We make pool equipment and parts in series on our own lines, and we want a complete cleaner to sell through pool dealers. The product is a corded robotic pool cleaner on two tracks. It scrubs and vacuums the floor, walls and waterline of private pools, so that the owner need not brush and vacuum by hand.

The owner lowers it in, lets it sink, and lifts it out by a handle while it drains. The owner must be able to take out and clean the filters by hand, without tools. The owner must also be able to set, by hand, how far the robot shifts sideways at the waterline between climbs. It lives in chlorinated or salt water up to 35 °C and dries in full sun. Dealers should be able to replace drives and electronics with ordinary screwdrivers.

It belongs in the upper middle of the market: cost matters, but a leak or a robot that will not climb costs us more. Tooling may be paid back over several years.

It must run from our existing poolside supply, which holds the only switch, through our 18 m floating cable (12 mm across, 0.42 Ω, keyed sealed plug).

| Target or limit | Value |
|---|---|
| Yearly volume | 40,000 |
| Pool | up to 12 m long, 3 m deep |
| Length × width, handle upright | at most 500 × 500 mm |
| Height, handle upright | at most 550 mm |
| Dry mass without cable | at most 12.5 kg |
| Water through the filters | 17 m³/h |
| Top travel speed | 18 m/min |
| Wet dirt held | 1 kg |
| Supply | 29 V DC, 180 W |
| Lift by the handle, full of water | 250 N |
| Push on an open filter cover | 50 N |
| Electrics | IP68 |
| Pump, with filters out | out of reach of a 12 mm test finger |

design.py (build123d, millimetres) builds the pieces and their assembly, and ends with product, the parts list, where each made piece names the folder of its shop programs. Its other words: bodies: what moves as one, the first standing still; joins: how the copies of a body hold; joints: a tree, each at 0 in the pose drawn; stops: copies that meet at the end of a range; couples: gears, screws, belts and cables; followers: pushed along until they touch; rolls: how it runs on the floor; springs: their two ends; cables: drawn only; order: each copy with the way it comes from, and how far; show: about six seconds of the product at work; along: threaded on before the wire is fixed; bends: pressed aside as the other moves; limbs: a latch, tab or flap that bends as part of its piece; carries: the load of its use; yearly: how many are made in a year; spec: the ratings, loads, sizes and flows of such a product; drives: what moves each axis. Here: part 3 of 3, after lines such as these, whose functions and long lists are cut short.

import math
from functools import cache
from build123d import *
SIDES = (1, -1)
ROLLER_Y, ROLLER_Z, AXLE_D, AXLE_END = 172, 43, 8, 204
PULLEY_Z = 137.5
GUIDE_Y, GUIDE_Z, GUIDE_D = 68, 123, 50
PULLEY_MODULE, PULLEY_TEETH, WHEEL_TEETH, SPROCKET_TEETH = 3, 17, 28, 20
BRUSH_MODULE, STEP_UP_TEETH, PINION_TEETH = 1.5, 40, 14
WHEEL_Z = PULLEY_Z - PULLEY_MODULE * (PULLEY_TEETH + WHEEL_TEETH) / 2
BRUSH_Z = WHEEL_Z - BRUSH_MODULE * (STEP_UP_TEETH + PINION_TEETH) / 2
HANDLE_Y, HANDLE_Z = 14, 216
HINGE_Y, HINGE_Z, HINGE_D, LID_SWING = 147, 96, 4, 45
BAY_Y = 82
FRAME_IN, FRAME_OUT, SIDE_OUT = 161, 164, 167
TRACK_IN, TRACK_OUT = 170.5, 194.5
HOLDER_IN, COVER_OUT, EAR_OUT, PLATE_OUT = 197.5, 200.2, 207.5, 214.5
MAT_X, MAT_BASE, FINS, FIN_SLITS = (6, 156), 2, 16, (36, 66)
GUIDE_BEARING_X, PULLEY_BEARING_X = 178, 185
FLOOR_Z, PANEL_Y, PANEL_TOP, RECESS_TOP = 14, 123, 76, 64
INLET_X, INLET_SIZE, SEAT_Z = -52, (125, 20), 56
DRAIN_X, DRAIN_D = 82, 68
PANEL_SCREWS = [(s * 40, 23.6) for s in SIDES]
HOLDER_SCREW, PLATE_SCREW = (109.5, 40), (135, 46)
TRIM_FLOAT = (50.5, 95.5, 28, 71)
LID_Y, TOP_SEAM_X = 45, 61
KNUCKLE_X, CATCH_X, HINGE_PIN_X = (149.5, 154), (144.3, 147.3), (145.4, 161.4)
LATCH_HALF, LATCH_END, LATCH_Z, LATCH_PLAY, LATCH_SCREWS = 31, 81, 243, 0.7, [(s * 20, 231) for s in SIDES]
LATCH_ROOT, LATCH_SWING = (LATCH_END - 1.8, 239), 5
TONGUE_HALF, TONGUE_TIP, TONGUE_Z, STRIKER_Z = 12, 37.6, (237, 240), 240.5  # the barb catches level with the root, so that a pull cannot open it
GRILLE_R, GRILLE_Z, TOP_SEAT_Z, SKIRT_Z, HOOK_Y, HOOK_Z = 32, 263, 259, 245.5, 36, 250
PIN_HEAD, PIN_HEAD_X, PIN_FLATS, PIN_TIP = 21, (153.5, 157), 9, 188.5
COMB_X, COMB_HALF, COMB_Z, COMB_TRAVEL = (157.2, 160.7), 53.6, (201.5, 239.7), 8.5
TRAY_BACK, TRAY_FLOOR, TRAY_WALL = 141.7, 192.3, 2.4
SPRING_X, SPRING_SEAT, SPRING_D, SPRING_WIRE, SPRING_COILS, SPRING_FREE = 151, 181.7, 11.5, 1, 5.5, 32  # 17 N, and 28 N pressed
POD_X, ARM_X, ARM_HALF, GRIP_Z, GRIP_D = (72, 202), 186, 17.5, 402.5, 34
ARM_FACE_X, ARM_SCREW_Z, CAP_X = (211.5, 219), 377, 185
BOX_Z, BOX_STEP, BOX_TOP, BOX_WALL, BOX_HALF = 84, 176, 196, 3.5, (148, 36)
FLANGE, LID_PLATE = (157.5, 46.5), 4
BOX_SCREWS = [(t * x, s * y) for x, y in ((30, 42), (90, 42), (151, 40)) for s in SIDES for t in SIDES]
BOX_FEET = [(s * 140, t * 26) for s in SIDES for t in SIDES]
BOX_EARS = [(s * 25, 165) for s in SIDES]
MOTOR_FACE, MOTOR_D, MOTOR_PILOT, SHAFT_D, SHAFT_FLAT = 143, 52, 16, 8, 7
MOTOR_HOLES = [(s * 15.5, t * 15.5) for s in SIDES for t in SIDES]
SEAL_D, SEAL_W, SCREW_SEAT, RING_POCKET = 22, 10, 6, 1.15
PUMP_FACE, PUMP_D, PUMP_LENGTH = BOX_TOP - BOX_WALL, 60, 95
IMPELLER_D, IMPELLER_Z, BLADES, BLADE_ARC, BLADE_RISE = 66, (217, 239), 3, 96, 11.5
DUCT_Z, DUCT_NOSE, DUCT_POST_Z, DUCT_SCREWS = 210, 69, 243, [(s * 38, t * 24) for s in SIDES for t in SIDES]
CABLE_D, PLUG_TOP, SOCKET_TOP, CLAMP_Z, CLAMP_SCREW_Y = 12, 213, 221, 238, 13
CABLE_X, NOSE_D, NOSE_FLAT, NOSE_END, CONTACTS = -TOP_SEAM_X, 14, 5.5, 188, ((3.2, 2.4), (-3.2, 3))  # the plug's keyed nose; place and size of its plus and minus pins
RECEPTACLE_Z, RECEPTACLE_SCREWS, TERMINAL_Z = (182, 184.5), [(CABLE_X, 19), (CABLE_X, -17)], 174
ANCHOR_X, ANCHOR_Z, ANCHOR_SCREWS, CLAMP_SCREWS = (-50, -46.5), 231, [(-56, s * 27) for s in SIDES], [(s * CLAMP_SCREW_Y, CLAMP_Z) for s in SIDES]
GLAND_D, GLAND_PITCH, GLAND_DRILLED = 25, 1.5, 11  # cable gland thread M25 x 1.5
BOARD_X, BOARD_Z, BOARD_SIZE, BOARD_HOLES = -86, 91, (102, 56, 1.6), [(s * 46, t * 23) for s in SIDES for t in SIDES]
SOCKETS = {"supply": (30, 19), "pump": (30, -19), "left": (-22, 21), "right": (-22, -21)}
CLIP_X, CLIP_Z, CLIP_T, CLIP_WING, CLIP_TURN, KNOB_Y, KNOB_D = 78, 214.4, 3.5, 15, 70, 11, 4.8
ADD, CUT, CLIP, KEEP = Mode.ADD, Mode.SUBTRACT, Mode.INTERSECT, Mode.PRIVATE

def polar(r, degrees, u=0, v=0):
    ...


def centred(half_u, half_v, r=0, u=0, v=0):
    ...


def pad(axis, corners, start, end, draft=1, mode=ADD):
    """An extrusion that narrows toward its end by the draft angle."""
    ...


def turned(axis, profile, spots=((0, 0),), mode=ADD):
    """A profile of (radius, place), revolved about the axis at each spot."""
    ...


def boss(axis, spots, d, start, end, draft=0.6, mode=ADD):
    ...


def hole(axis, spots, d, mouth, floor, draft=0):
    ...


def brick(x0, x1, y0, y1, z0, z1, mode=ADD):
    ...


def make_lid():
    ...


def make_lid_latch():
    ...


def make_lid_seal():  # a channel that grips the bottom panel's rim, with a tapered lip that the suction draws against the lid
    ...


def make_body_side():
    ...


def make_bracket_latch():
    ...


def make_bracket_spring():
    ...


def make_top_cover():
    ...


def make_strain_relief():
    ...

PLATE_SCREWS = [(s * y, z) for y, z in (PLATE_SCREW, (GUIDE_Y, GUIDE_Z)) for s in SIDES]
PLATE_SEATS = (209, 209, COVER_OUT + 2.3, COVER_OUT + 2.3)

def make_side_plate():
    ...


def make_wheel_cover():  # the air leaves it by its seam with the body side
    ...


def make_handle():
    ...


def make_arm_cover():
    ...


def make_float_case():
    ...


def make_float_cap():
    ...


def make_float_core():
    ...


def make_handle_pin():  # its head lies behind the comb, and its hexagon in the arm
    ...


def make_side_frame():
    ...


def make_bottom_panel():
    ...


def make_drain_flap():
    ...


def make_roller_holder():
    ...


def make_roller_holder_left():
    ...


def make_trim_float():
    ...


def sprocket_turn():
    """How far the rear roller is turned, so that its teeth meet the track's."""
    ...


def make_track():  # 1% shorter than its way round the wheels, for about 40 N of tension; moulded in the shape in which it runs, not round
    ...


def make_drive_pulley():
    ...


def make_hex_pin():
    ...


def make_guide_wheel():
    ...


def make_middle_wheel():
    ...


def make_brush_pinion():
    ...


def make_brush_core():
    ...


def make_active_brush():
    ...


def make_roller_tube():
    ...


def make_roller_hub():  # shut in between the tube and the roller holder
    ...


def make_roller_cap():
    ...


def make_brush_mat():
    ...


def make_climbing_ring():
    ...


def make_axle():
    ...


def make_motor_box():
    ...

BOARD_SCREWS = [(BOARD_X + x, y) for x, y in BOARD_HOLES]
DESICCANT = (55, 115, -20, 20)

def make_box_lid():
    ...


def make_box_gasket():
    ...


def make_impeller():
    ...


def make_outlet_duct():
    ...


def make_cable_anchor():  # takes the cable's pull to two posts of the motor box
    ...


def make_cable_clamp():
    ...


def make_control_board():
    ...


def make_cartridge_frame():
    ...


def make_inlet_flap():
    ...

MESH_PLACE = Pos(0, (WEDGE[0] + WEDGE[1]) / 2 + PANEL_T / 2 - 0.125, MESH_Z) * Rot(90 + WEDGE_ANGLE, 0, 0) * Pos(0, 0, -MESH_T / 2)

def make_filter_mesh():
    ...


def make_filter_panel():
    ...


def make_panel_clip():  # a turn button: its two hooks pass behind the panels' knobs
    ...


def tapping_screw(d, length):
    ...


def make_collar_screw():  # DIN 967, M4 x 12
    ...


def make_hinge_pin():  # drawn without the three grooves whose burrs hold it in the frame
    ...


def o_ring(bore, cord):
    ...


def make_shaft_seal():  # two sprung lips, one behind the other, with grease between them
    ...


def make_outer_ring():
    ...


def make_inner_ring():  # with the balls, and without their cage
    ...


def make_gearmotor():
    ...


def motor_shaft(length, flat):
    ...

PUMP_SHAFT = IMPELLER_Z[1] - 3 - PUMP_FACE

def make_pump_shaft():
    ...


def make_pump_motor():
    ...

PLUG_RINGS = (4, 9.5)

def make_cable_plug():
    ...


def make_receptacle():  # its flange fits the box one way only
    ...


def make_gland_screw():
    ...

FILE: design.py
def make_desiccant():
    x0, x1, y0, y1 = DESICCANT
    with BuildPart() as bag:
        pad("z", centred((x1 - x0) / 2 - 0.08, (y1 - y0) / 2 - 0.08, 3), 0, 14, 0)
        fillet(bag.edges().group_by(Axis.Z)[-1], 2.5)
    return bag.part


def make_swivel():  # its two halves are drawn as one
    with BuildPart() as swivel:
        turned("z", [(0, 0), (9, 0), (11, 3), (11, 12), (17, 14), (17, 22), (15, 23), (15, 98), (11, 101), (11, 116), (8, 118), (8, 128), (0, 128)])
    return swivel.part


def make_cable_float():
    with BuildPart() as ball:
        Sphere(27)
        for s in SIDES:
            brick(-30, 30, -30, 30, s * 25, s * 30, CUT)
        hole("z", [(0, 0)], CABLE_D, -30, 30)
    return ball.part


def make_supply_plug():
    with BuildPart() as plug:
        turned("z", [(0, 0), (8, 0), (13, 18), (13, 44), (17, 45), (17, 62), (13, 63), (13, 66), (10, 66), (10, 76), (8.5, 76), (8.5, 66), (0, 66)])
        brick(6, 9, -1.2, 1.2, 66, 76)  # key
        for y, d in CONTACTS:
            boss("z", [(0, y)], d, 66, 74, 0)
    return plug.part


# Places. The first copy of a pair lies on the +x side or at the rear (+y); the second is turned half round.
HALF = (Location(), Rot(0, 0, 180))
OUT, UNDER = Rot(0, 90, 0), Rot(180, 0, 0)
PULLEYS = [t * Pos(0, 0, PULLEY_Z) * Rot(90, 0, 0) for t in HALF]
GUIDES = [t * Pos(0, s * GUIDE_Y, GUIDE_Z) for t in HALF for s in SIDES]
ROLLERS = [t * Pos(0, s * ROLLER_Y, ROLLER_Z) * Rot(s * sprocket_turn(), 0, 0) for t in HALF for s in SIDES]
MATS = [t * Pos(0, s * ROLLER_Y, ROLLER_Z) * Rot(180 / FINS, 0, 0) for t in HALF for s in SIDES]
BRUSHES = [t * Pos(0, 0, BRUSH_Z) * Rot(360 / PINION_TEETH, 0, 0) for t in HALF]
MOTORS = [t * Pos(MOTOR_FACE, 0, PULLEY_Z) * OUT for t in HALF]
PUMP = Pos(0, 0, PUMP_FACE)
BEARINGS = [*[t * Pos(PULLEY_BEARING_X, 0, PULLEY_Z) * OUT for t in HALF], *[g * Pos(GUIDE_BEARING_X, 0, 0) * OUT for g in GUIDES]]
ARMS = [Pos(0, HANDLE_Y, 0) * t for t in HALF]
BAYS = [t * Pos(0, BAY_Y, 0) for t in HALF]
SWIVEL_AT, FLOAT_AT, PLUG_AT = (30, 300, 17), (170, 375, 27), (125, 375, 17)


def from_sides(spots, x):
    return [t * Pos(x, y, z) * OUT for t in HALF for y, z in spots]


if __name__ == "__main__":
    frame, body_side, bracket_latch, side_plate, wheel_cover = make_side_frame(), make_body_side(), make_bracket_latch(), make_side_plate(), make_wheel_cover()

    lid, lid_latch, lid_seal, drain_flap, trim_float = make_lid(), make_lid_latch(), make_lid_seal(), make_drain_flap(), make_trim_float()
    holder, holder_left, axle, track = make_roller_holder(), make_roller_holder_left(), make_axle(), make_track()
    tube, hub, cap, mat, ring = make_roller_tube(), make_roller_hub(), make_roller_cap(), make_brush_mat(), make_climbing_ring()
    pulley, hex_pin, guide_wheel, middle_wheel = make_drive_pulley(), make_hex_pin(), make_guide_wheel(), make_middle_wheel()
    pinion, brush_core, active_brush = make_brush_pinion(), make_brush_core(), make_active_brush()
    arm_cover, float_case, float_cap, float_core, handle_pin = make_arm_cover(), make_float_case(), make_float_cap(), make_float_core(), make_handle_pin()
    cartridge, inlet_flap, filter_panel, filter_mesh, panel_clip = make_cartridge_frame(), make_inlet_flap(), make_filter_panel(), make_filter_mesh(), make_panel_clip()
    gearmotor, drive_shaft, shaft_seal, outer_ring, inner_ring = make_gearmotor(), motor_shaft(32, 17.2), make_shaft_seal(), make_outer_ring(), make_inner_ring()
    screw, small_screw, board_screw, motor_screw = tapping_screw(4.2, 13), tapping_screw(3.5, 16), tapping_screw(2.9, 9.5), make_collar_screw()
    hinge_pin, screw_ring, plug_ring, bracket_spring, pivot_screw = make_hinge_pin(), o_ring(4, 1.5), o_ring(17, 2), make_bracket_spring(), tapping_screw(4.2, 32)
    assembly = Compound(children=[
        make_bottom_panel(),  # Bottom panel-1
        *[t * frame for t in HALF],  # Side frame
        *[t * body_side for t in HALF],  # Body side
        *[t * bracket_latch for t in HALF],  # Bracket latch
        *[t * Pos(SPRING_X, 0, SPRING_SEAT) * bracket_spring for t in HALF],  # Bracket spring
        make_top_cover(),  # Top cover-1
        Pos(CABLE_X, 0, 0) * make_strain_relief(),  # Strain relief-1
        *[t * lid for t in HALF],  # Lid
        *[t * lid_latch for t in HALF],  # Lid latch
        *[t * lid_seal for t in HALF],  # Lid seal
        *[p * hinge_pin for p in from_sides([(s * HINGE_Y, HINGE_Z) for s in SIDES], HINGE_PIN_X[0])],  # Hinge pin
        *[t * Pos(DRAIN_X, BAY_Y, FLOOR_Z + 1.6) * drain_flap for t in HALF],  # Drain flap
        *[t * side_plate for t in HALF],  # Side plate
        *[t * wheel_cover for t in HALF],  # Wheel cover
        *[t * holder for t in HALF],  # Roller holder
        *[t * holder_left for t in HALF],  # Roller holder left
        *[t * Pos(0, s * sum(TRIM_FLOAT[:2]) / 2, sum(TRIM_FLOAT[2:]) / 2) * Rot(90 - 90 * s, 0, 0) * trim_float for t in HALF for s in SIDES],  # Trim float
        *[t * track for t in HALF],  # Track
        *[p * pulley for p in PULLEYS],  # Drive pulley
        *[p * hex_pin for p in PULLEYS],  # Hex pin
        *[p * guide_wheel for p in GUIDES],  # Guide wheel
        *[p * outer_ring for p in BEARINGS],  # Bearing outer ring
        *[p * inner_ring for p in BEARINGS],  # Bearing inner ring
        *[t * Pos(0, 0, WHEEL_Z) * Rot(90, 0, 0) * middle_wheel for t in HALF],  # Middle wheel
        *[p * pinion for p in BRUSHES],  # Brush pinion
        *[p * brush_core for p in BRUSHES],  # Brush core
        *[p * active_brush for p in BRUSHES],  # Active brush
        *[Pos(0, s * ROLLER_Y, ROLLER_Z) * axle for s in SIDES],  # Axle
        *[p * tube for p in ROLLERS],  # Roller tube
        *[p * hub for p in ROLLERS],  # Roller hub
        *[p * cap for p in ROLLERS],  # Roller cap
        *[p * mat for p in MATS],  # Brush mat
        *[p * ring for p in ROLLERS],  # Climbing ring
        ARMS[0] * make_handle(),  # Handle-1
        *[p * arm_cover for p in ARMS],  # Arm cover
        *[p * float_case for p in ARMS],  # Float case
        *[p * float_cap for p in ARMS],  # Float cap
        *[p * float_core for p in ARMS],  # Float core
        *[p * Pos(0, 0, HANDLE_Z) * handle_pin for p in ARMS],  # Handle pin
        *[p * cartridge for p in BAYS],  # Cartridge frame
        *[p * Pos(0, 0, SEAT_Z + 3.05) * inlet_flap for p in BAYS],  # Inlet flap
        *[p * t * filter_panel for p in BAYS for t in HALF],  # Filter panel
        *[p * t * MESH_PLACE * filter_mesh for p in BAYS for t in HALF],  # Filter mesh
        *[p * Pos(s * CLIP_X, 0, CLIP_Z) * panel_clip for p in BAYS for s in SIDES],  # Panel clip
        make_motor_box(),  # Motor box-1
        make_box_lid(),  # Box lid-1
        Pos(0, 0, BOX_Z) * make_box_gasket(),  # Box gasket-1
        *[p * gearmotor for p in MOTORS],  # Drive motor
        *[p * Rot(0, 0, 180) * drive_shaft for p in MOTORS],  # Drive motor shaft
        PUMP * make_pump_motor(),  # Pump motor-1
        PUMP * make_pump_shaft(),  # Pump motor shaft-1
        *[p * Pos(0, 0, 3) * shaft_seal for p in (*MOTORS, PUMP)],  # Shaft seal
        make_impeller(),  # Impeller-1
        make_outlet_duct(),  # Outlet duct-1
        Pos(BOARD_X, 0, BOARD_Z) * make_control_board(),  # Control board-1
        Pos(sum(DESICCANT[:2]) / 2, 0, BOX_Z) * make_desiccant(),  # Desiccant bag-1
        Pos(CABLE_X, 0, 0) * make_receptacle(),  # Cable receptacle-1
        Pos(CABLE_X, 0, BOX_TOP) * make_cable_plug(),  # Cable plug-1
        *[Pos(CABLE_X, 0, BOX_TOP + z) * plug_ring for z in PLUG_RINGS],  # Plug O-ring
        Pos(CABLE_X, 0, PLUG_TOP) * Rot(0, 0, 30) * make_gland_screw(),  # Gland screw-1
        make_cable_anchor(),  # Cable anchor-1
        Pos(CABLE_X, 0, CLAMP_Z) * make_cable_clamp(),  # Cable clamp-1
        Pos(*SWIVEL_AT) * OUT * make_swivel(),  # Cable swivel-1
        Pos(*FLOAT_AT) * OUT * make_cable_float(),  # Cable float-1
        Pos(*PLUG_AT) * Rot(0, -90, 0) * make_supply_plug(),  # Supply plug-1
        *[p * Pos(u, v, SCREW_SEAT - RING_POCKET / 2) * screw_ring for p in (*MOTORS, PUMP) for u, v in MOTOR_HOLES],  # Screw O-ring
        *[p * Pos(u, v, SCREW_SEAT) * motor_screw for p in (*MOTORS, PUMP) for u, v in MOTOR_HOLES],  # Motor screw
        Pos(0, 0, IMPELLER_Z[1]) * motor_screw,  # Impeller screw-1
        *[Pos(x, y, BOARD_Z + BOARD_SIZE[2]) * board_screw for x, y in BOARD_SCREWS],  # Board screw
        *[Pos(x, y, RECEPTACLE_Z[0]) * UNDER * board_screw for x, y in RECEPTACLE_SCREWS],  # Receptacle screw
        *[Pos(x, y, ANCHOR_Z + 3) * screw for x, y in ANCHOR_SCREWS],  # Anchor screw
        *[Pos(x, y, BOX_Z - LID_PLATE) * UNDER * small_screw for x, y in BOX_SCREWS],  # Box screw
        *[Pos(CABLE_X - 2.2, y, z) * Rot(0, -90, 0) * small_screw for y, z in CLAMP_SCREWS],  # Clamp screw
        *[t * Pos(x, LATCH_END - 2.9, z) * Rot(90, 0, 0) * small_screw for t in HALF for x, z in LATCH_SCREWS],  # Latch screw
        *[Pos(x, y, DUCT_Z + 3) * screw for x, y in DUCT_SCREWS],  # Duct screw
        *[Pos(x, y, RECESS_TOP) * UNDER * screw for x, y in BOX_FEET],  # Mounting screw
        *[p * screw for p in from_sides(PANEL_SCREWS, FRAME_OUT) + from_sides(BOX_EARS, 160.4)],  # Frame screw
        *[p * screw for p in from_sides([(s * HOLDER_SCREW[0], HOLDER_SCREW[1]) for s in SIDES], HOLDER_IN + 2.8)],  # Holder screw
        *[t * Pos(x, y, z) * OUT * screw for t in HALF for (y, z), x in zip(PLATE_SCREWS, PLATE_SEATS)],  # Plate screw
        *[p * Pos(POD_X[1] + 2.5, 0, ARM_SCREW_Z) * OUT * screw for p in ARMS],  # Arm screw
        *[p * Pos(POD_X[1] + 2.5, 0, HANDLE_Z) * OUT * pivot_screw for p in ARMS],  # Pivot screw
        Pos(TOP_SEAM_X, 0, TOP_SEAT_Z + 0.7) * screw,  # Top screw-1
    ])


GREY, BLUE, CREAM, WHITE, SOFT_GREY, BLACK = "#8faab6 plastic", "#1f6fcb plastic", "#ebe6d2 plastic", "#f2f2ee plastic", "#bdbfbf plastic", "#1d1d1f plastic"
ACETAL, EPDM = "acetal (POM)", "rubber EPDM"
MADE = {"Bottom panel": ("ABS", CREAM), "Side frame": ("ABS", CREAM), "Body side": ("ASA", GREY), "Bracket latch": (ACETAL, GREY), "Top cover": ("ASA", GREY), "Strain relief": (EPDM, "black rubber"),
        "Lid": ("ASA", BLUE), "Lid latch": (ACETAL, "#b5c6cd plastic"), "Lid seal": (EPDM, "dark grey rubber"), "Drain flap": (EPDM, "black rubber"), "Side plate": ("ASA", GREY), "Wheel cover": ("PC", "clear"),
        "Roller holder": (ACETAL, CREAM), "Roller holder left": (ACETAL, CREAM), "Trim float": ("foam", WHITE), "Track": ("TPU", "#cfd0ce plastic"), "Drive pulley": (ACETAL, WHITE),
        "Hex pin": ("sintered stainless steel", "steel"), "Guide wheel": (ACETAL, WHITE), "Middle wheel": (ACETAL, CREAM), "Brush pinion": (ACETAL, WHITE), "Brush core": (ACETAL, WHITE),
        "Active brush": ("TPE", "#d4d7dc plastic"), "Axle": ("stainless steel 316", "steel"), "Roller tube": ("ABS", WHITE), "Roller hub": (ACETAL, WHITE), "Roller cap": (ACETAL, WHITE),
        "Brush mat": ("TPE", SOFT_GREY), "Climbing ring": ("foam", "#ffffff plastic"), "Handle": ("ASA", GREY), "Arm cover": ("ASA", GREY), "Float case": ("ASA", BLUE), "Float cap": ("ASA", BLUE),
        "Float core": ("foam", WHITE), "Handle pin": (ACETAL, WHITE), "Cartridge frame": ("ABS", CREAM), "Inlet flap": (EPDM, "black rubber"), "Filter panel": ("PP-GF30", BLACK), "Filter mesh": ("fabric", WHITE),
        "Panel clip": (ACETAL, CREAM), "Motor box": ("PP-GF30", BLACK), "Box lid": ("PP-GF30", BLACK), "Box gasket": (EPDM, "black rubber"), "Impeller": ("PP-GF30", "#e8d9a8 plastic"),
        "Outlet duct": ("ASA", "#6f8893 plastic"), "Control board": ("FR4", "green"), "Cable clamp": (ACETAL, "#e6c229 plastic"), "Cable anchor": ("PP-GF30", BLACK), "Bracket spring": ("stainless steel 304", "steel")}
DRIVE_MOTOR = "planetary gear motor 52 mm, 24 V 1.6 A, 45:1, 80 rpm, 2.5 N m, Hall encoder"
PUMP_MOTOR = "brushed DC pump motor 60 mm, 24 V 4 A, 2800 rpm, 0.25 N m"
BEARING = "open ball bearing 6003, acetal rings, stainless balls"
MOTOR_THREADS = [{"male": False, "d": 4, "pitch": 0.7, "from": [u, v, 0], "to": [u, v, -8]} for u, v in MOTOR_HOLES]
STAINLESS = {"finish": "stainless steel"}  # A4
pieces = {name: {"folder": name.lower().replace(" ", "_"), "material": material, "finish": finish} for name, (material, finish) in MADE.items()} | {
    "Drive motor": {"bought": DRIVE_MOTOR, "material": "steel", "finish": "grey zinc steel", "grams": 860, "threads": MOTOR_THREADS},
    "Drive motor shaft": {"bought": DRIVE_MOTOR, "material": "stainless steel 316", "finish": "steel", "grams": 17},
    "Pump motor": {"bought": PUMP_MOTOR, "material": "steel", "finish": "blackened steel", "grams": 1100, "threads": MOTOR_THREADS},
    "Pump motor shaft": {"bought": PUMP_MOTOR, "material": "stainless steel 316", "finish": "steel", "grams": 21, "threads": [{"male": False, "d": 4, "pitch": 0.7, "from": [0, 0, PUMP_SHAFT], "to": [0, 0, PUMP_SHAFT - 11]}]},
    "Shaft seal": {"bought": "double-lip pump shaft seal 8 x 22 x 10, nbr, two stainless springs, grease filled, 1 bar", "material": "rubber NBR", "finish": "black rubber", "grams": 7},
    "Bearing outer ring": {"bought": BEARING, "material": ACETAL, "finish": WHITE, "grams": 4},
    "Bearing inner ring": {"bought": BEARING, "material": ACETAL, "finish": "#9fa4a8 plastic", "grams": 7},
    "Desiccant bag": {"bought": "silica gel bag 25 g", "material": "felt", "finish": "#c9a56b plastic", "grams": 25},
    "Cable plug": {"bought": "keyed two-pin sealed plug moulded on the floating cable, 30 V 10 A", "material": "PVC", "finish": BLACK, "grams": 14},
    "Cable receptacle": {"bought": "keyed two-pole flange receptacle with sprung brass contacts and leads, 30 V 10 A", "material": "PA6", "finish": BLACK, "grams": 9},
    "Gland screw": {"bought": "cable gland pressure screw M25 x 1.5", "material": "PA6", "finish": WHITE, "grams": 5, "threads": [{"male": True, "d": GLAND_D, "pitch": GLAND_PITCH, "from": [0, 0, 0], "to": [0, 0, 8.5]}]},
    "Cable swivel": {"bought": "in-line cable swivel, two-pole slip ring, 30 V 10 A, IP68", "material": ACETAL, "finish": WHITE, "grams": 110},
    "Cable float": {"bought": "cable float 54 mm", "material": "HDPE", "finish": BLUE, "grams": 20},
    "Supply plug": {"bought": "keyed two-pin supply plug with locking collar, 30 V 10 A", "material": "PA6", "finish": BLACK, "grams": 45},
    "Plug O-ring": {"bought": "ORING 17x2"}, "Screw O-ring": {"bought": "ORING 4x1.5"},
    "Hinge pin": {"bought": "grooved pin 4 x 16, half-length taper grooves, ISO 8745, stainless A4", "material": "stainless steel 316", "grams": 1.6, **STAINLESS},
    **{f"{name} screw": {"bought": "TAPPING 2.9x9.5", **STAINLESS} for name in ("Board", "Receptacle")},
    "Pivot screw": {"bought": "TAPPING 4.2x32", **STAINLESS},
    **{f"{name} screw": {"bought": "pan head screw with collar DIN 967 M4 x 12, stainless A4, with locking patch", "material": "stainless steel 316", "grams": 2.4, **STAINLESS,
                         "threads": [{"male": True, "d": 4, "pitch": 0.7, "from": [0, 0, 0], "to": [0, 0, -12]}]} for name in ("Motor", "Impeller")},
    **{f"{name} screw": {"bought": "TAPPING 3.5x16", **STAINLESS} for name in ("Box", "Clamp", "Latch")},
    **{f"{name} screw": {"bought": "TAPPING 4.2x13", **STAINLESS} for name in ("Duct", "Anchor", "Mounting", "Frame", "Holder", "Plate", "Arm", "Top")}}
pieces["Motor box"]["threads"] = [{"male": False, "d": GLAND_D, "pitch": GLAND_PITCH, "from": [CABLE_X, 0, SOCKET_TOP], "to": [CABLE_X, 0, PLUG_TOP - 0.5]}]


def copies(name, *numbers):
    return [f"{name}-{n}" for n in numbers]


def each(n, *names):
    return [f"{name}-{n}" for name in names]


def put(names, way, travel, **more):
    return {"put": [names] if isinstance(names, str) else names, "from": list(way), "travel": travel, **more}


def both(**moves):
    return {f"{end} {joint}": to for end in ("front", "rear") for joint, to in moves.items()}


def hinge(name, at, axis=(1, 0, 0), **more):
    return {"name": name, "type": "hinge", "on": "chassis", "moves": name, "at": list(at), "axis": list(axis), **more}


UP, DOWN = (0, 0, 1), (0, 0, -1)
PAIR = ((1, 1, "right"), (2, -1, "left"))  # copy, side along x, name
ENDS = ((1, 1, "rear"), (2, -1, "front"))  # copy, side along y, name
CORNERS = ((1, 1, 1, "rear right"), (2, 1, -1, "front right"), (3, -1, -1, "front left"), (4, -1, 1, "rear left"))
TRACK_X = (TRACK_IN + TRACK_OUT) / 2
HANDLE_RANGE = [-101.5, 91]

bodies = {"chassis": ["Bottom panel-1"], "impeller": each(1, "Impeller", "Pump motor shaft", "Impeller screw"),
          "handle": ["Handle-1", *[c for n in (1, 2) for c in each(n, "Arm cover", "Float case", "Float cap", "Float core", "Handle pin", "Arm screw", "Pivot screw")]]}
# In water its floats swing the handle up; in air the sprung combs brake it enough to stand upright, and pushed over it falls onto a lid. Its move from notch to notch is no joint here
joints = [hinge("impeller", (0, 0, PUMP_FACE), UP), hinge("handle", (0, HANDLE_Y, HANDLE_Z), range=HANDLE_RANGE, holds_by="load")]
stops = [{"joint": "handle", "at": at, "between": ["Handle-1", lid]} for at, lid in zip(HANDLE_RANGE, ("Lid-1", "Lid-2"))]
joins = [["Shaft seal-3", "Motor box-1", "press"], *[["Top cover-1", side, "snap"] for side in copies("Body side", 1, 2)], ["Strain relief-1", "Top cover-1", "snap"], ["Desiccant bag-1", "Box lid-1", "press"]]  # the soft bag is only wedged between ribs
couples, limbs, springs, followers = [], [], [], []
for n, s, side in PAIR:
    bodies |= {f"{side} drive": each(n, "Drive pulley", "Hex pin", "Drive motor shaft", "Bearing outer ring"), f"{side} middle wheel": each(n, "Middle wheel"), f"{side} brush": each(n, "Brush pinion", "Brush core", "Active brush")}
    joints += [hinge(f"{side} drive", (s * TRACK_X, 0, PULLEY_Z)), hinge(f"{side} middle wheel", (s * TRACK_X, 0, WHEEL_Z)), hinge(f"{side} brush", (s * 150, 0, BRUSH_Z))]
    couples += [{"follows": f"{side} middle wheel", "drive": f"{side} drive", "ratio": -PULLEY_TEETH / WHEEL_TEETH, "between": each(n, "Middle wheel", "Drive pulley")},
                {"follows": f"{side} brush", "drive": f"{side} middle wheel", "ratio": -STEP_UP_TEETH / PINION_TEETH, "between": each(n, "Brush pinion", "Middle wheel")}]
    joins += [[*each(n, "Shaft seal"), "Motor box-1", "press"], [*each(n, "Bearing outer ring", "Drive pulley"), "snap"], [*each(n, "Active brush", "Brush core"), "press"],
              [*each(n, "Brush pinion", "Brush core"), "press"], [*each(n, "Side plate", "Side frame"), "snap"]]
    comb = f"{side} handle button"
    bodies[comb] = each(n, "Bracket latch")
    joints += [{"name": comb, "type": "slide", "on": "chassis", "moves": comb, "at": [s * sum(COMB_X) / 2, 0, HANDLE_Z], "axis": DOWN, "range": [0, COMB_TRAVEL]}]
    stops += [{"joint": comb, "at": at, "between": each(n, "Bracket latch", other)} for at, other in ((0, "Handle pin"), (COMB_TRAVEL, "Body side"))]
    springs += [{"copy": f"Bracket spring-{n}", "from": ["chassis", [s * SPRING_X, 0, SPRING_SEAT]], "to": [comb, [s * SPRING_X, 0, COMB_Z[0]]]}]
for n, s, t, corner in CORNERS:
    drive, track = ("right drive", 1) if s > 0 else ("left drive", 2)
    bodies |= {f"{corner} roller": each(n, "Roller tube", "Roller hub", "Roller cap", "Brush mat", "Climbing ring"), f"{corner} guide": [f"Guide wheel-{n}", f"Bearing outer ring-{n + 2}"]}
    joints += [hinge(f"{corner} roller", (s * 100, t * ROLLER_Y, ROLLER_Z)), hinge(f"{corner} guide", (s * TRACK_X, t * GUIDE_Y, GUIDE_Z))]
    couples += [{"follows": f"{corner} roller", "drive": drive, "between": [f"Roller tube-{n}", f"Drive pulley-{track}"], "belt": f"Track-{track}"},
                {"follows": f"{corner} guide", "drive": drive, "between": [f"Guide wheel-{n}", f"Drive pulley-{track}"], "belt": f"Track-{track}", "crossed": True}]
    joins += [[*each(n, name, "Roller tube"), join] for name, join in (("Roller hub", "press"), ("Roller cap", "snap"), ("Brush mat", "press"))]
    joins += [[*each(n, "Climbing ring", "Brush mat"), "press"], [f"Bearing outer ring-{n + 2}", f"Guide wheel-{n}", "snap"], [f"Hinge pin-{n}", f"Side frame-{track}", "press"],
              [*each(n, "Filter panel", "Filter mesh"), "overmould"]]
for n, t, end in ENDS:
    two = (2 * n - 1, 2 * n)
    bodies |= {f"{end} lid": each(n, "Lid", "Lid latch") + copies("Latch screw", *two),
               f"{end} cartridge": each(n, "Cartridge frame", "Inlet flap") + [c for k in two for c in each(k, "Filter panel", "Filter mesh")]}
    joints += [hinge(f"{end} lid", (0, t * HINGE_Y, HINGE_Z), (-t, 0, 0), range=[0, LID_SWING], after={f"{end} latch": LATCH_SWING}, holds_by="hand"),
               {"name": f"{end} cartridge", "type": "slide", "on": "chassis", "moves": f"{end} cartridge", "at": [0, t * BAY_Y, 130], "axis": UP, "range": [0, 115], "after": {f"{end} latch": LATCH_SWING, f"{end} lid": LID_SWING}, "comes_out": True, "holds_by": "hand"}]
    stops += [{"joint": f"{end} lid", "at": LID_SWING, "between": each(n, "Lid", "Side frame")}, {"joint": f"{end} cartridge", "at": 0, "between": [f"Cartridge frame-{n}", "Bottom panel-1"]}]
    for k, s in zip(two, SIDES):
        clip = f"clip {k}"
        bodies[clip] = each(k, "Panel clip")
        joints += [hinge(clip, (t * s * CLIP_X, t * BAY_Y, CLIP_Z), UP, on=f"{end} cartridge", range=[0, CLIP_TURN], holds_by=[f"Panel clip-{k}", f"Filter panel-{two[0]}"])]
        stops += [{"joint": clip, "at": at, "between": [f"Panel clip-{k}", f"Filter panel-{two[0]}"]} for at in (0, CLIP_TURN)]
        joins += [[f"Panel clip-{k}", f"Cartridge frame-{n}", "snap"]]
        for panel, way in zip(two, SIDES):
            finger, (u, v) = f"{clip} finger {panel}", polar(way * 7.7, 30)
            limbs += [{"name": finger, "of": f"Panel clip-{k}", "box": [[way * 2.7 + by * 2.4, way * 7.7 + by * 1.8, by * 5] for by in (-1, 1)], "at": [t * (s * CLIP_X + u), t * (BAY_Y + v), CLIP_Z], "axis": UP, "range": [0, 8]}]
            followers += [{"joint": finger, "between": [finger, f"Filter panel-{panel}"], "toward": -1}]
    limbs += [{"name": f"{end} latch", "of": f"Lid latch-{n}", "box": [[-35, 35, TONGUE_Z[0] - 0.5], [35, 85, 260]], "at": [0, t * LATCH_ROOT[0], LATCH_ROOT[1]], "axis": [t, 0, 0], "range": [0, LATCH_SWING]}]
    joins += [[f"Lid-{n}", f"Hinge pin-{k}", "snap"] for k, _, along, _ in CORNERS if along == t]
    joins += [[f"Drain flap-{n}", "Bottom panel-1", "snap"], [f"Lid seal-{n}", "Bottom panel-1", "clamp"], [*each(n, "Inlet flap", "Cartridge frame"), "snap"]]

motor_unit = [{"put": ["Motor box-1"]}, put("Shaft seal-3", UP, 20), put("Cable receptacle-1", DOWN, 115), put(copies("Receptacle screw", 1, 2), DOWN, 115)]
for n, s, _ in PAIR:
    four = range(4 * n - 3, 4 * n + 1)
    motor_unit += [put(f"Shaft seal-{n}", (s, 0, 0), 20), {"put": each(n, "Drive motor", "Drive motor shaft"), "path": [[-s * 34, 0, 0], [0, 0, -100]]},
                   put(copies("Screw O-ring", *four), (s, 0, 0), 20), put(copies("Motor screw", *four), (s, 0, 0), 30)]
motor_unit += [put(each(1, "Pump motor", "Pump motor shaft"), DOWN, 170), put(copies("Screw O-ring", *range(9, 13)), UP, 50), put(copies("Motor screw", *range(9, 13)), UP, 60), put("Box gasket-1", DOWN, 10),
               {"group": "box floor", "steps": [{"put": ["Box lid-1"]}, put("Control board-1", UP, 20), put(copies("Board screw", 1, 2, 3, 4), UP, 20), put("Desiccant bag-1", UP, 20)]},
               put("@box floor", DOWN, 30), put(copies("Box screw", *range(1, len(BOX_SCREWS) + 1)), DOWN, 35), put("Impeller-1", UP, 30), put("Impeller screw-1", UP, 20),
               {"group": "plug", "steps": [{"put": ["Cable plug-1"]}, {"put": copies("Plug O-ring", 1, 2), "in_place": "opened"}]}, put("@plug", UP, 60), put("Gland screw-1", UP, 45),
               put("Cable anchor-1", UP, 25), put(copies("Anchor screw", 1, 2), UP, 30), put("Cable clamp-1", (-1, 0, 0), 110), put(copies("Clamp screw", 1, 2), (-1, 0, 0), 115),
               put("Outlet duct-1", UP, 55), put(copies("Duct screw", 1, 2, 3, 4), UP, 75)]
order = [{"put": ["Bottom panel-1"]}, put(copies("Drain flap", 1, 2), DOWN, 15), put(copies("Lid seal", 1, 2), UP, 15),
         {"group": "motor unit", "steps": motor_unit}, put("@motor unit", UP, 30), put(copies("Mounting screw", 1, 2, 3, 4), DOWN, 70)]
handle = [{"put": ["Handle-1"]}]
for n, s, side in PAIR:
    out = (s, 0, 0)
    order += [{"group": f"{side} brush", "steps": [{"put": [f"Brush core-{n}"]}, put(f"Active brush-{n}", (-s, 0, 0), 140)]}, {"put": [f"@{side} brush"], "path": [[s * 6, 0, 0], [0, 0, -60]]},
              {"group": f"{side} frame", "steps": [{"put": [f"Side frame-{n}"]}, put(copies("Hinge pin", 2 * n - 1, 2 * n), (-s, 0, 0), 35)]},
              put(f"@{side} frame", out, 50), put(copies("Frame screw", 2 * n - 1, 2 * n, 2 * n + 3, 2 * n + 4), out, 60), put(f"Bracket spring-{n}", out, 65),
              {"group": f"{side} comb", "steps": [{"put": [f"Bracket latch-{n}"]}, put(f"Handle pin-{n}", (-s, 0, 0), 50)]}, {"put": [f"@{side} comb"], "path": [[0, 0, 4], [s * 65, 0, 0]]}, put(f"Body side-{n}", out, 150)]
    handle += [put(f"Float case-{n}", out, 140), put(f"Float core-{n}", out, 140), put(f"Float cap-{n}", out, 40), put(f"Arm cover-{n}", out, 25), put(f"Arm screw-{n}", out, 35)]
# The pins stand back on their trays while the handle is lowered; each screw then draws its pin into the arm
order += [{"group": "handle", "steps": handle}, put("@handle", UP, 80, aside={f"Handle pin-{n}": [s * (TRAY_BACK + 0.1 - PIN_HEAD_X[0]), 0, 0] for n, s, _ in PAIR}),
          *[put(f"Pivot screw-{n}", (s, 0, 0), 50) for n, s, _ in PAIR]]
for n, t, end in ENDS:
    two = (2 * n - 1, 2 * n)
    steps = [{"put": [f"Cartridge frame-{n}"]}, {"put": [f"Inlet flap-{n}"], "path": [[0, 0, 12], [0, 70, 0]]}]
    for k, way in zip(two, (t, -t)):
        steps += [{"group": f"filter {k}", "steps": [{"put": [f"Filter mesh-{k}"]}, put(f"Filter panel-{k}", (0, way, 0), 20)]}, {"put": [f"@filter {k}"], "path": [[0, -way * 0.3, 3.6], [0, way * 40, 0]]}]
    order += [{"group": f"{end} cartridge", "steps": [*steps, put(copies("Panel clip", *two), UP, 15)]}, put(f"@{end} cartridge", UP, 125),
              {"group": f"{end} lid", "steps": [{"put": [f"Lid-{n}"]}, put(f"Lid latch-{n}", (0, -t, 0), 50), put(copies("Latch screw", *two), (0, -t, 0), 65)]}, put(f"@{end} lid", (0, t, 0), 140)]
order += [put("Top cover-1", UP, 30), put("Top screw-1", UP, 25), put("Strain relief-1", UP, 15)]
for n, s, t, corner in CORNERS:
    inward = (-s, 0, 0)
    order += [{"group": f"{corner} roller", "steps": [{"put": [f"Roller tube-{n}"]}, put(f"Brush mat-{n}", inward, 160), put(f"Climbing ring-{n}", inward, 135), put(f"Roller cap-{n}", inward, 20)]},
              put(f"@{corner} roller", DOWN, 90)]
order += [put(copies("Axle", 1, 2), (1, 0, 0), 420)]
for n, s, side in PAIR:
    out, two = (s, 0, 0), (2 * n - 1, 2 * n)
    order += [put(f"Brush pinion-{n}", out, 70), put(f"Middle wheel-{n}", out, 40), put(f"Hex pin-{n}", out, 55), put(f"Drive pulley-{n}", out, 50), put(each(n, "Bearing outer ring", "Bearing inner ring"), out, 25)]
    for k in two:
        order += [{"group": f"guide {k}", "steps": [{"put": [f"Guide wheel-{k}"]}, put(each(k + 2, "Bearing outer ring", "Bearing inner ring"), out, 20)]}, put(f"@guide {k}", out, 40)]
    order += [put(f"Track-{n}", out, 40), put(copies("Roller hub", *two), out, 30), put(each(n, "Roller holder", "Roller holder left"), out, 25), put(copies("Holder screw", *two), out, 25),
              put(copies("Trim float", *two), out, 45), put(f"Wheel cover-{n}", out, 60), put(f"Side plate-{n}", out, 40), put(copies("Plate screw", *range(4 * n - 3, 4 * n + 1)), out, 30)]
order += [put(each(1, "Cable swivel", "Cable float", "Supply plug"), UP, 60)]  # these come on the cable, as do its plug, gland screw and strain relief


def cable(d, finish, *points):
    return {"d": d, "finish": finish, "through": [["chassis", list(at), list(way)] for at, way in points]}


def socket(name, dx=0):
    return BOARD_X + SOCKETS[name][0] + dx, SOCKETS[name][1], BOARD_Z + BOARD_SIZE[2]


X, BACK_X = (1, 0, 0), (-1, 0, 0)
# Rails: 29 V, 6.2 A from the poolside supply (180 W, with the only switch), by the supply plug, swivel and 18 m of floating cable (0.42 ohm, which leaves 26.4 V at 6.2 A) to the cable plug, its receptacle and J1,
# fused at 8 A, and kept from reversal by Q2; 3.3 V, 40 mA from U1 for controller, gyroscope, thermistor and encoders. The controller reads the rail and pulses the motors to 24 V.
# Right and left drive motor, 1.6 A, limited to 2.9 A: H-bridges U4 and U5, six-core leads from J3 and J4, which also feed and read the Hall encoders. Pump motor, 3.2 A at work: switch Q1 with shunt and flywheel diode, from J2.
# Comparator U6 and gate U7 cut Q1 above 4.8 A in the pump or 6 A in the cable, so the pump gives way when both tracks push: the cable carries 5.8 A at rated torque, and 5.3 A for the tracks alone at their limit.
# The gyroscope U3, by which the controller knows a wall and halves the tracks' speed there, and the thermistor, by which a warm box slows the pump, are on the board. There is no brake, fan or stop button. The cable is drawn short
FLOATING = "#3f77c2 plastic"
cables = [cable(CABLE_D, FLOATING, ((CABLE_X, 0, PLUG_TOP + 15), UP), ((CABLE_X, 0, 309), UP), ((-75, 56, 340), (-0.25, 1, 0.05)), ((-90, 147, 323), (-0.05, 1, -0.3)), ((-82, 244, 265), (0.2, 0.6, -0.8)),
                ((-58, 296, 110), (0.1, 0.1, -1)), (SWIVEL_AT, X)),
          cable(CABLE_D, FLOATING, ((SWIVEL_AT[0] + 128, *SWIVEL_AT[1:]), X), ((235, 338, 20), (0, 1, 0)), ((FLOAT_AT[0] + 25, *FLOAT_AT[1:]), BACK_X)),
          cable(CABLE_D, FLOATING, ((FLOAT_AT[0] - 25, *FLOAT_AT[1:]), BACK_X), (PLUG_AT, BACK_X))]
for s, colour in zip(SIDES, ("red plastic", "black plastic")):
    cables += [cable(2.4, colour, ((CABLE_X - NOSE_D / 2 - 4, s * 3.2, TERMINAL_Z), BACK_X), ((-86 + 2 * s, 12, 170), (0, 1, 0)), ((-73, 23 - 2 * s, 167), X),
                     ((CABLE_X + 5 + 2 * s, 29, 138), DOWN), (socket("supply", 2 * s), DOWN)),
               cable(2.4, colour, (socket("pump", 2 * s), UP), ((-44 + 2 * s, -12 + 4 * s, 106), (1, 0.6, 0)), ((-22, s * 3, 90), X), ((20, s * 3, 90), X), ((29, s * 11.5, 92), (0, s, 0.2)),
                     ((19, s * 20, 95), BACK_X), ((5, s * 20, 98), BACK_X))]
cables += [cable(3.5, "white plastic", (socket("left"), UP), ((-90, 26, 112), X), ((-45, 27, 118), X), ((-37, 20, 130), (0, -0.3, 1)), ((-41, 19.5, PULLEY_Z), BACK_X)),
           cable(3.5, "white plastic", (socket("right"), UP), ((-90, -27, 110), X), ((-45, -28, 100), (1, 0, -0.4)), ((0, -29, 91), X), ((35, -24, 112), UP), ((41, -19.5, PULLEY_Z), X))]

product = {
    "name": "Corded twin-track robotic pool cleaner", "yearly": 40000, "pieces": pieces, "bodies": bodies, "joins": joins, "joints": joints, "stops": stops, "couples": couples, "limbs": limbs, "springs": springs, "followers": followers,
    "bends": [each(n, "Lid seal", "Lid") for n in (1, 2)], "carries": [{"on": copies("Cartridge frame", 1, 2), "newtons": 10}],  # a kilogram of wet dirt
    "rolls": {"along": [0, -1, 0], "wheels": [[f"{corner} roller", f"Climbing ring-{n}"] for n, _, _, corner in CORNERS], "driven_by": "front right roller"},
    "drives": [*[{"joint": f"{side} drive", "by": each(n, "Drive motor", "Drive motor shaft"), "rated": 2.5, "peak": 4.5, "speed": 480} for n, _, side in PAIR],
               {"joint": "impeller", "by": each(1, "Pump motor", "Pump motor shaft"), "rated": 0.25, "peak": 0.3, "speed": 16800}],
    "cables": cables, "order": order,
    "show": [{"move": {"right drive": 480, "left drive": 480, "impeller": 3600, "handle": 60}, "seconds": 1.8, "steady": True},
             {"move": {"right drive": 0, "left drive": 0, "impeller": 7200, "handle": 0}, "seconds": 1.5, "steady": True},
             {"move": both(latch=LATCH_SWING), "seconds": 0.2}, {"move": both(lid=LID_SWING), "seconds": 0.7}, {"move": both(cartridge=110), "seconds": 0.7},
             {"move": both(cartridge=0), "seconds": 0.5}, {"move": both(lid=0), "seconds": 0.6}, {"move": both(latch=0), "seconds": 0.1}],
    # 80 rpm on the pulleys is 18 m/min, with the active brush at twice the rollers' speed; the pump gives 17 m3/h
    "spec": {"grams": 11000, "volts": 29, "watts": 180, "ip": 68, "loads": [{"on": "Handle-1", "newtons": 250, "way": UP, "at": [0, HANDLE_Y, GRIP_Z]},  # lifted out full of water
                                                                           {"joint": "rear lid", "newtons": 50}]},  # a push that slides the robot
}
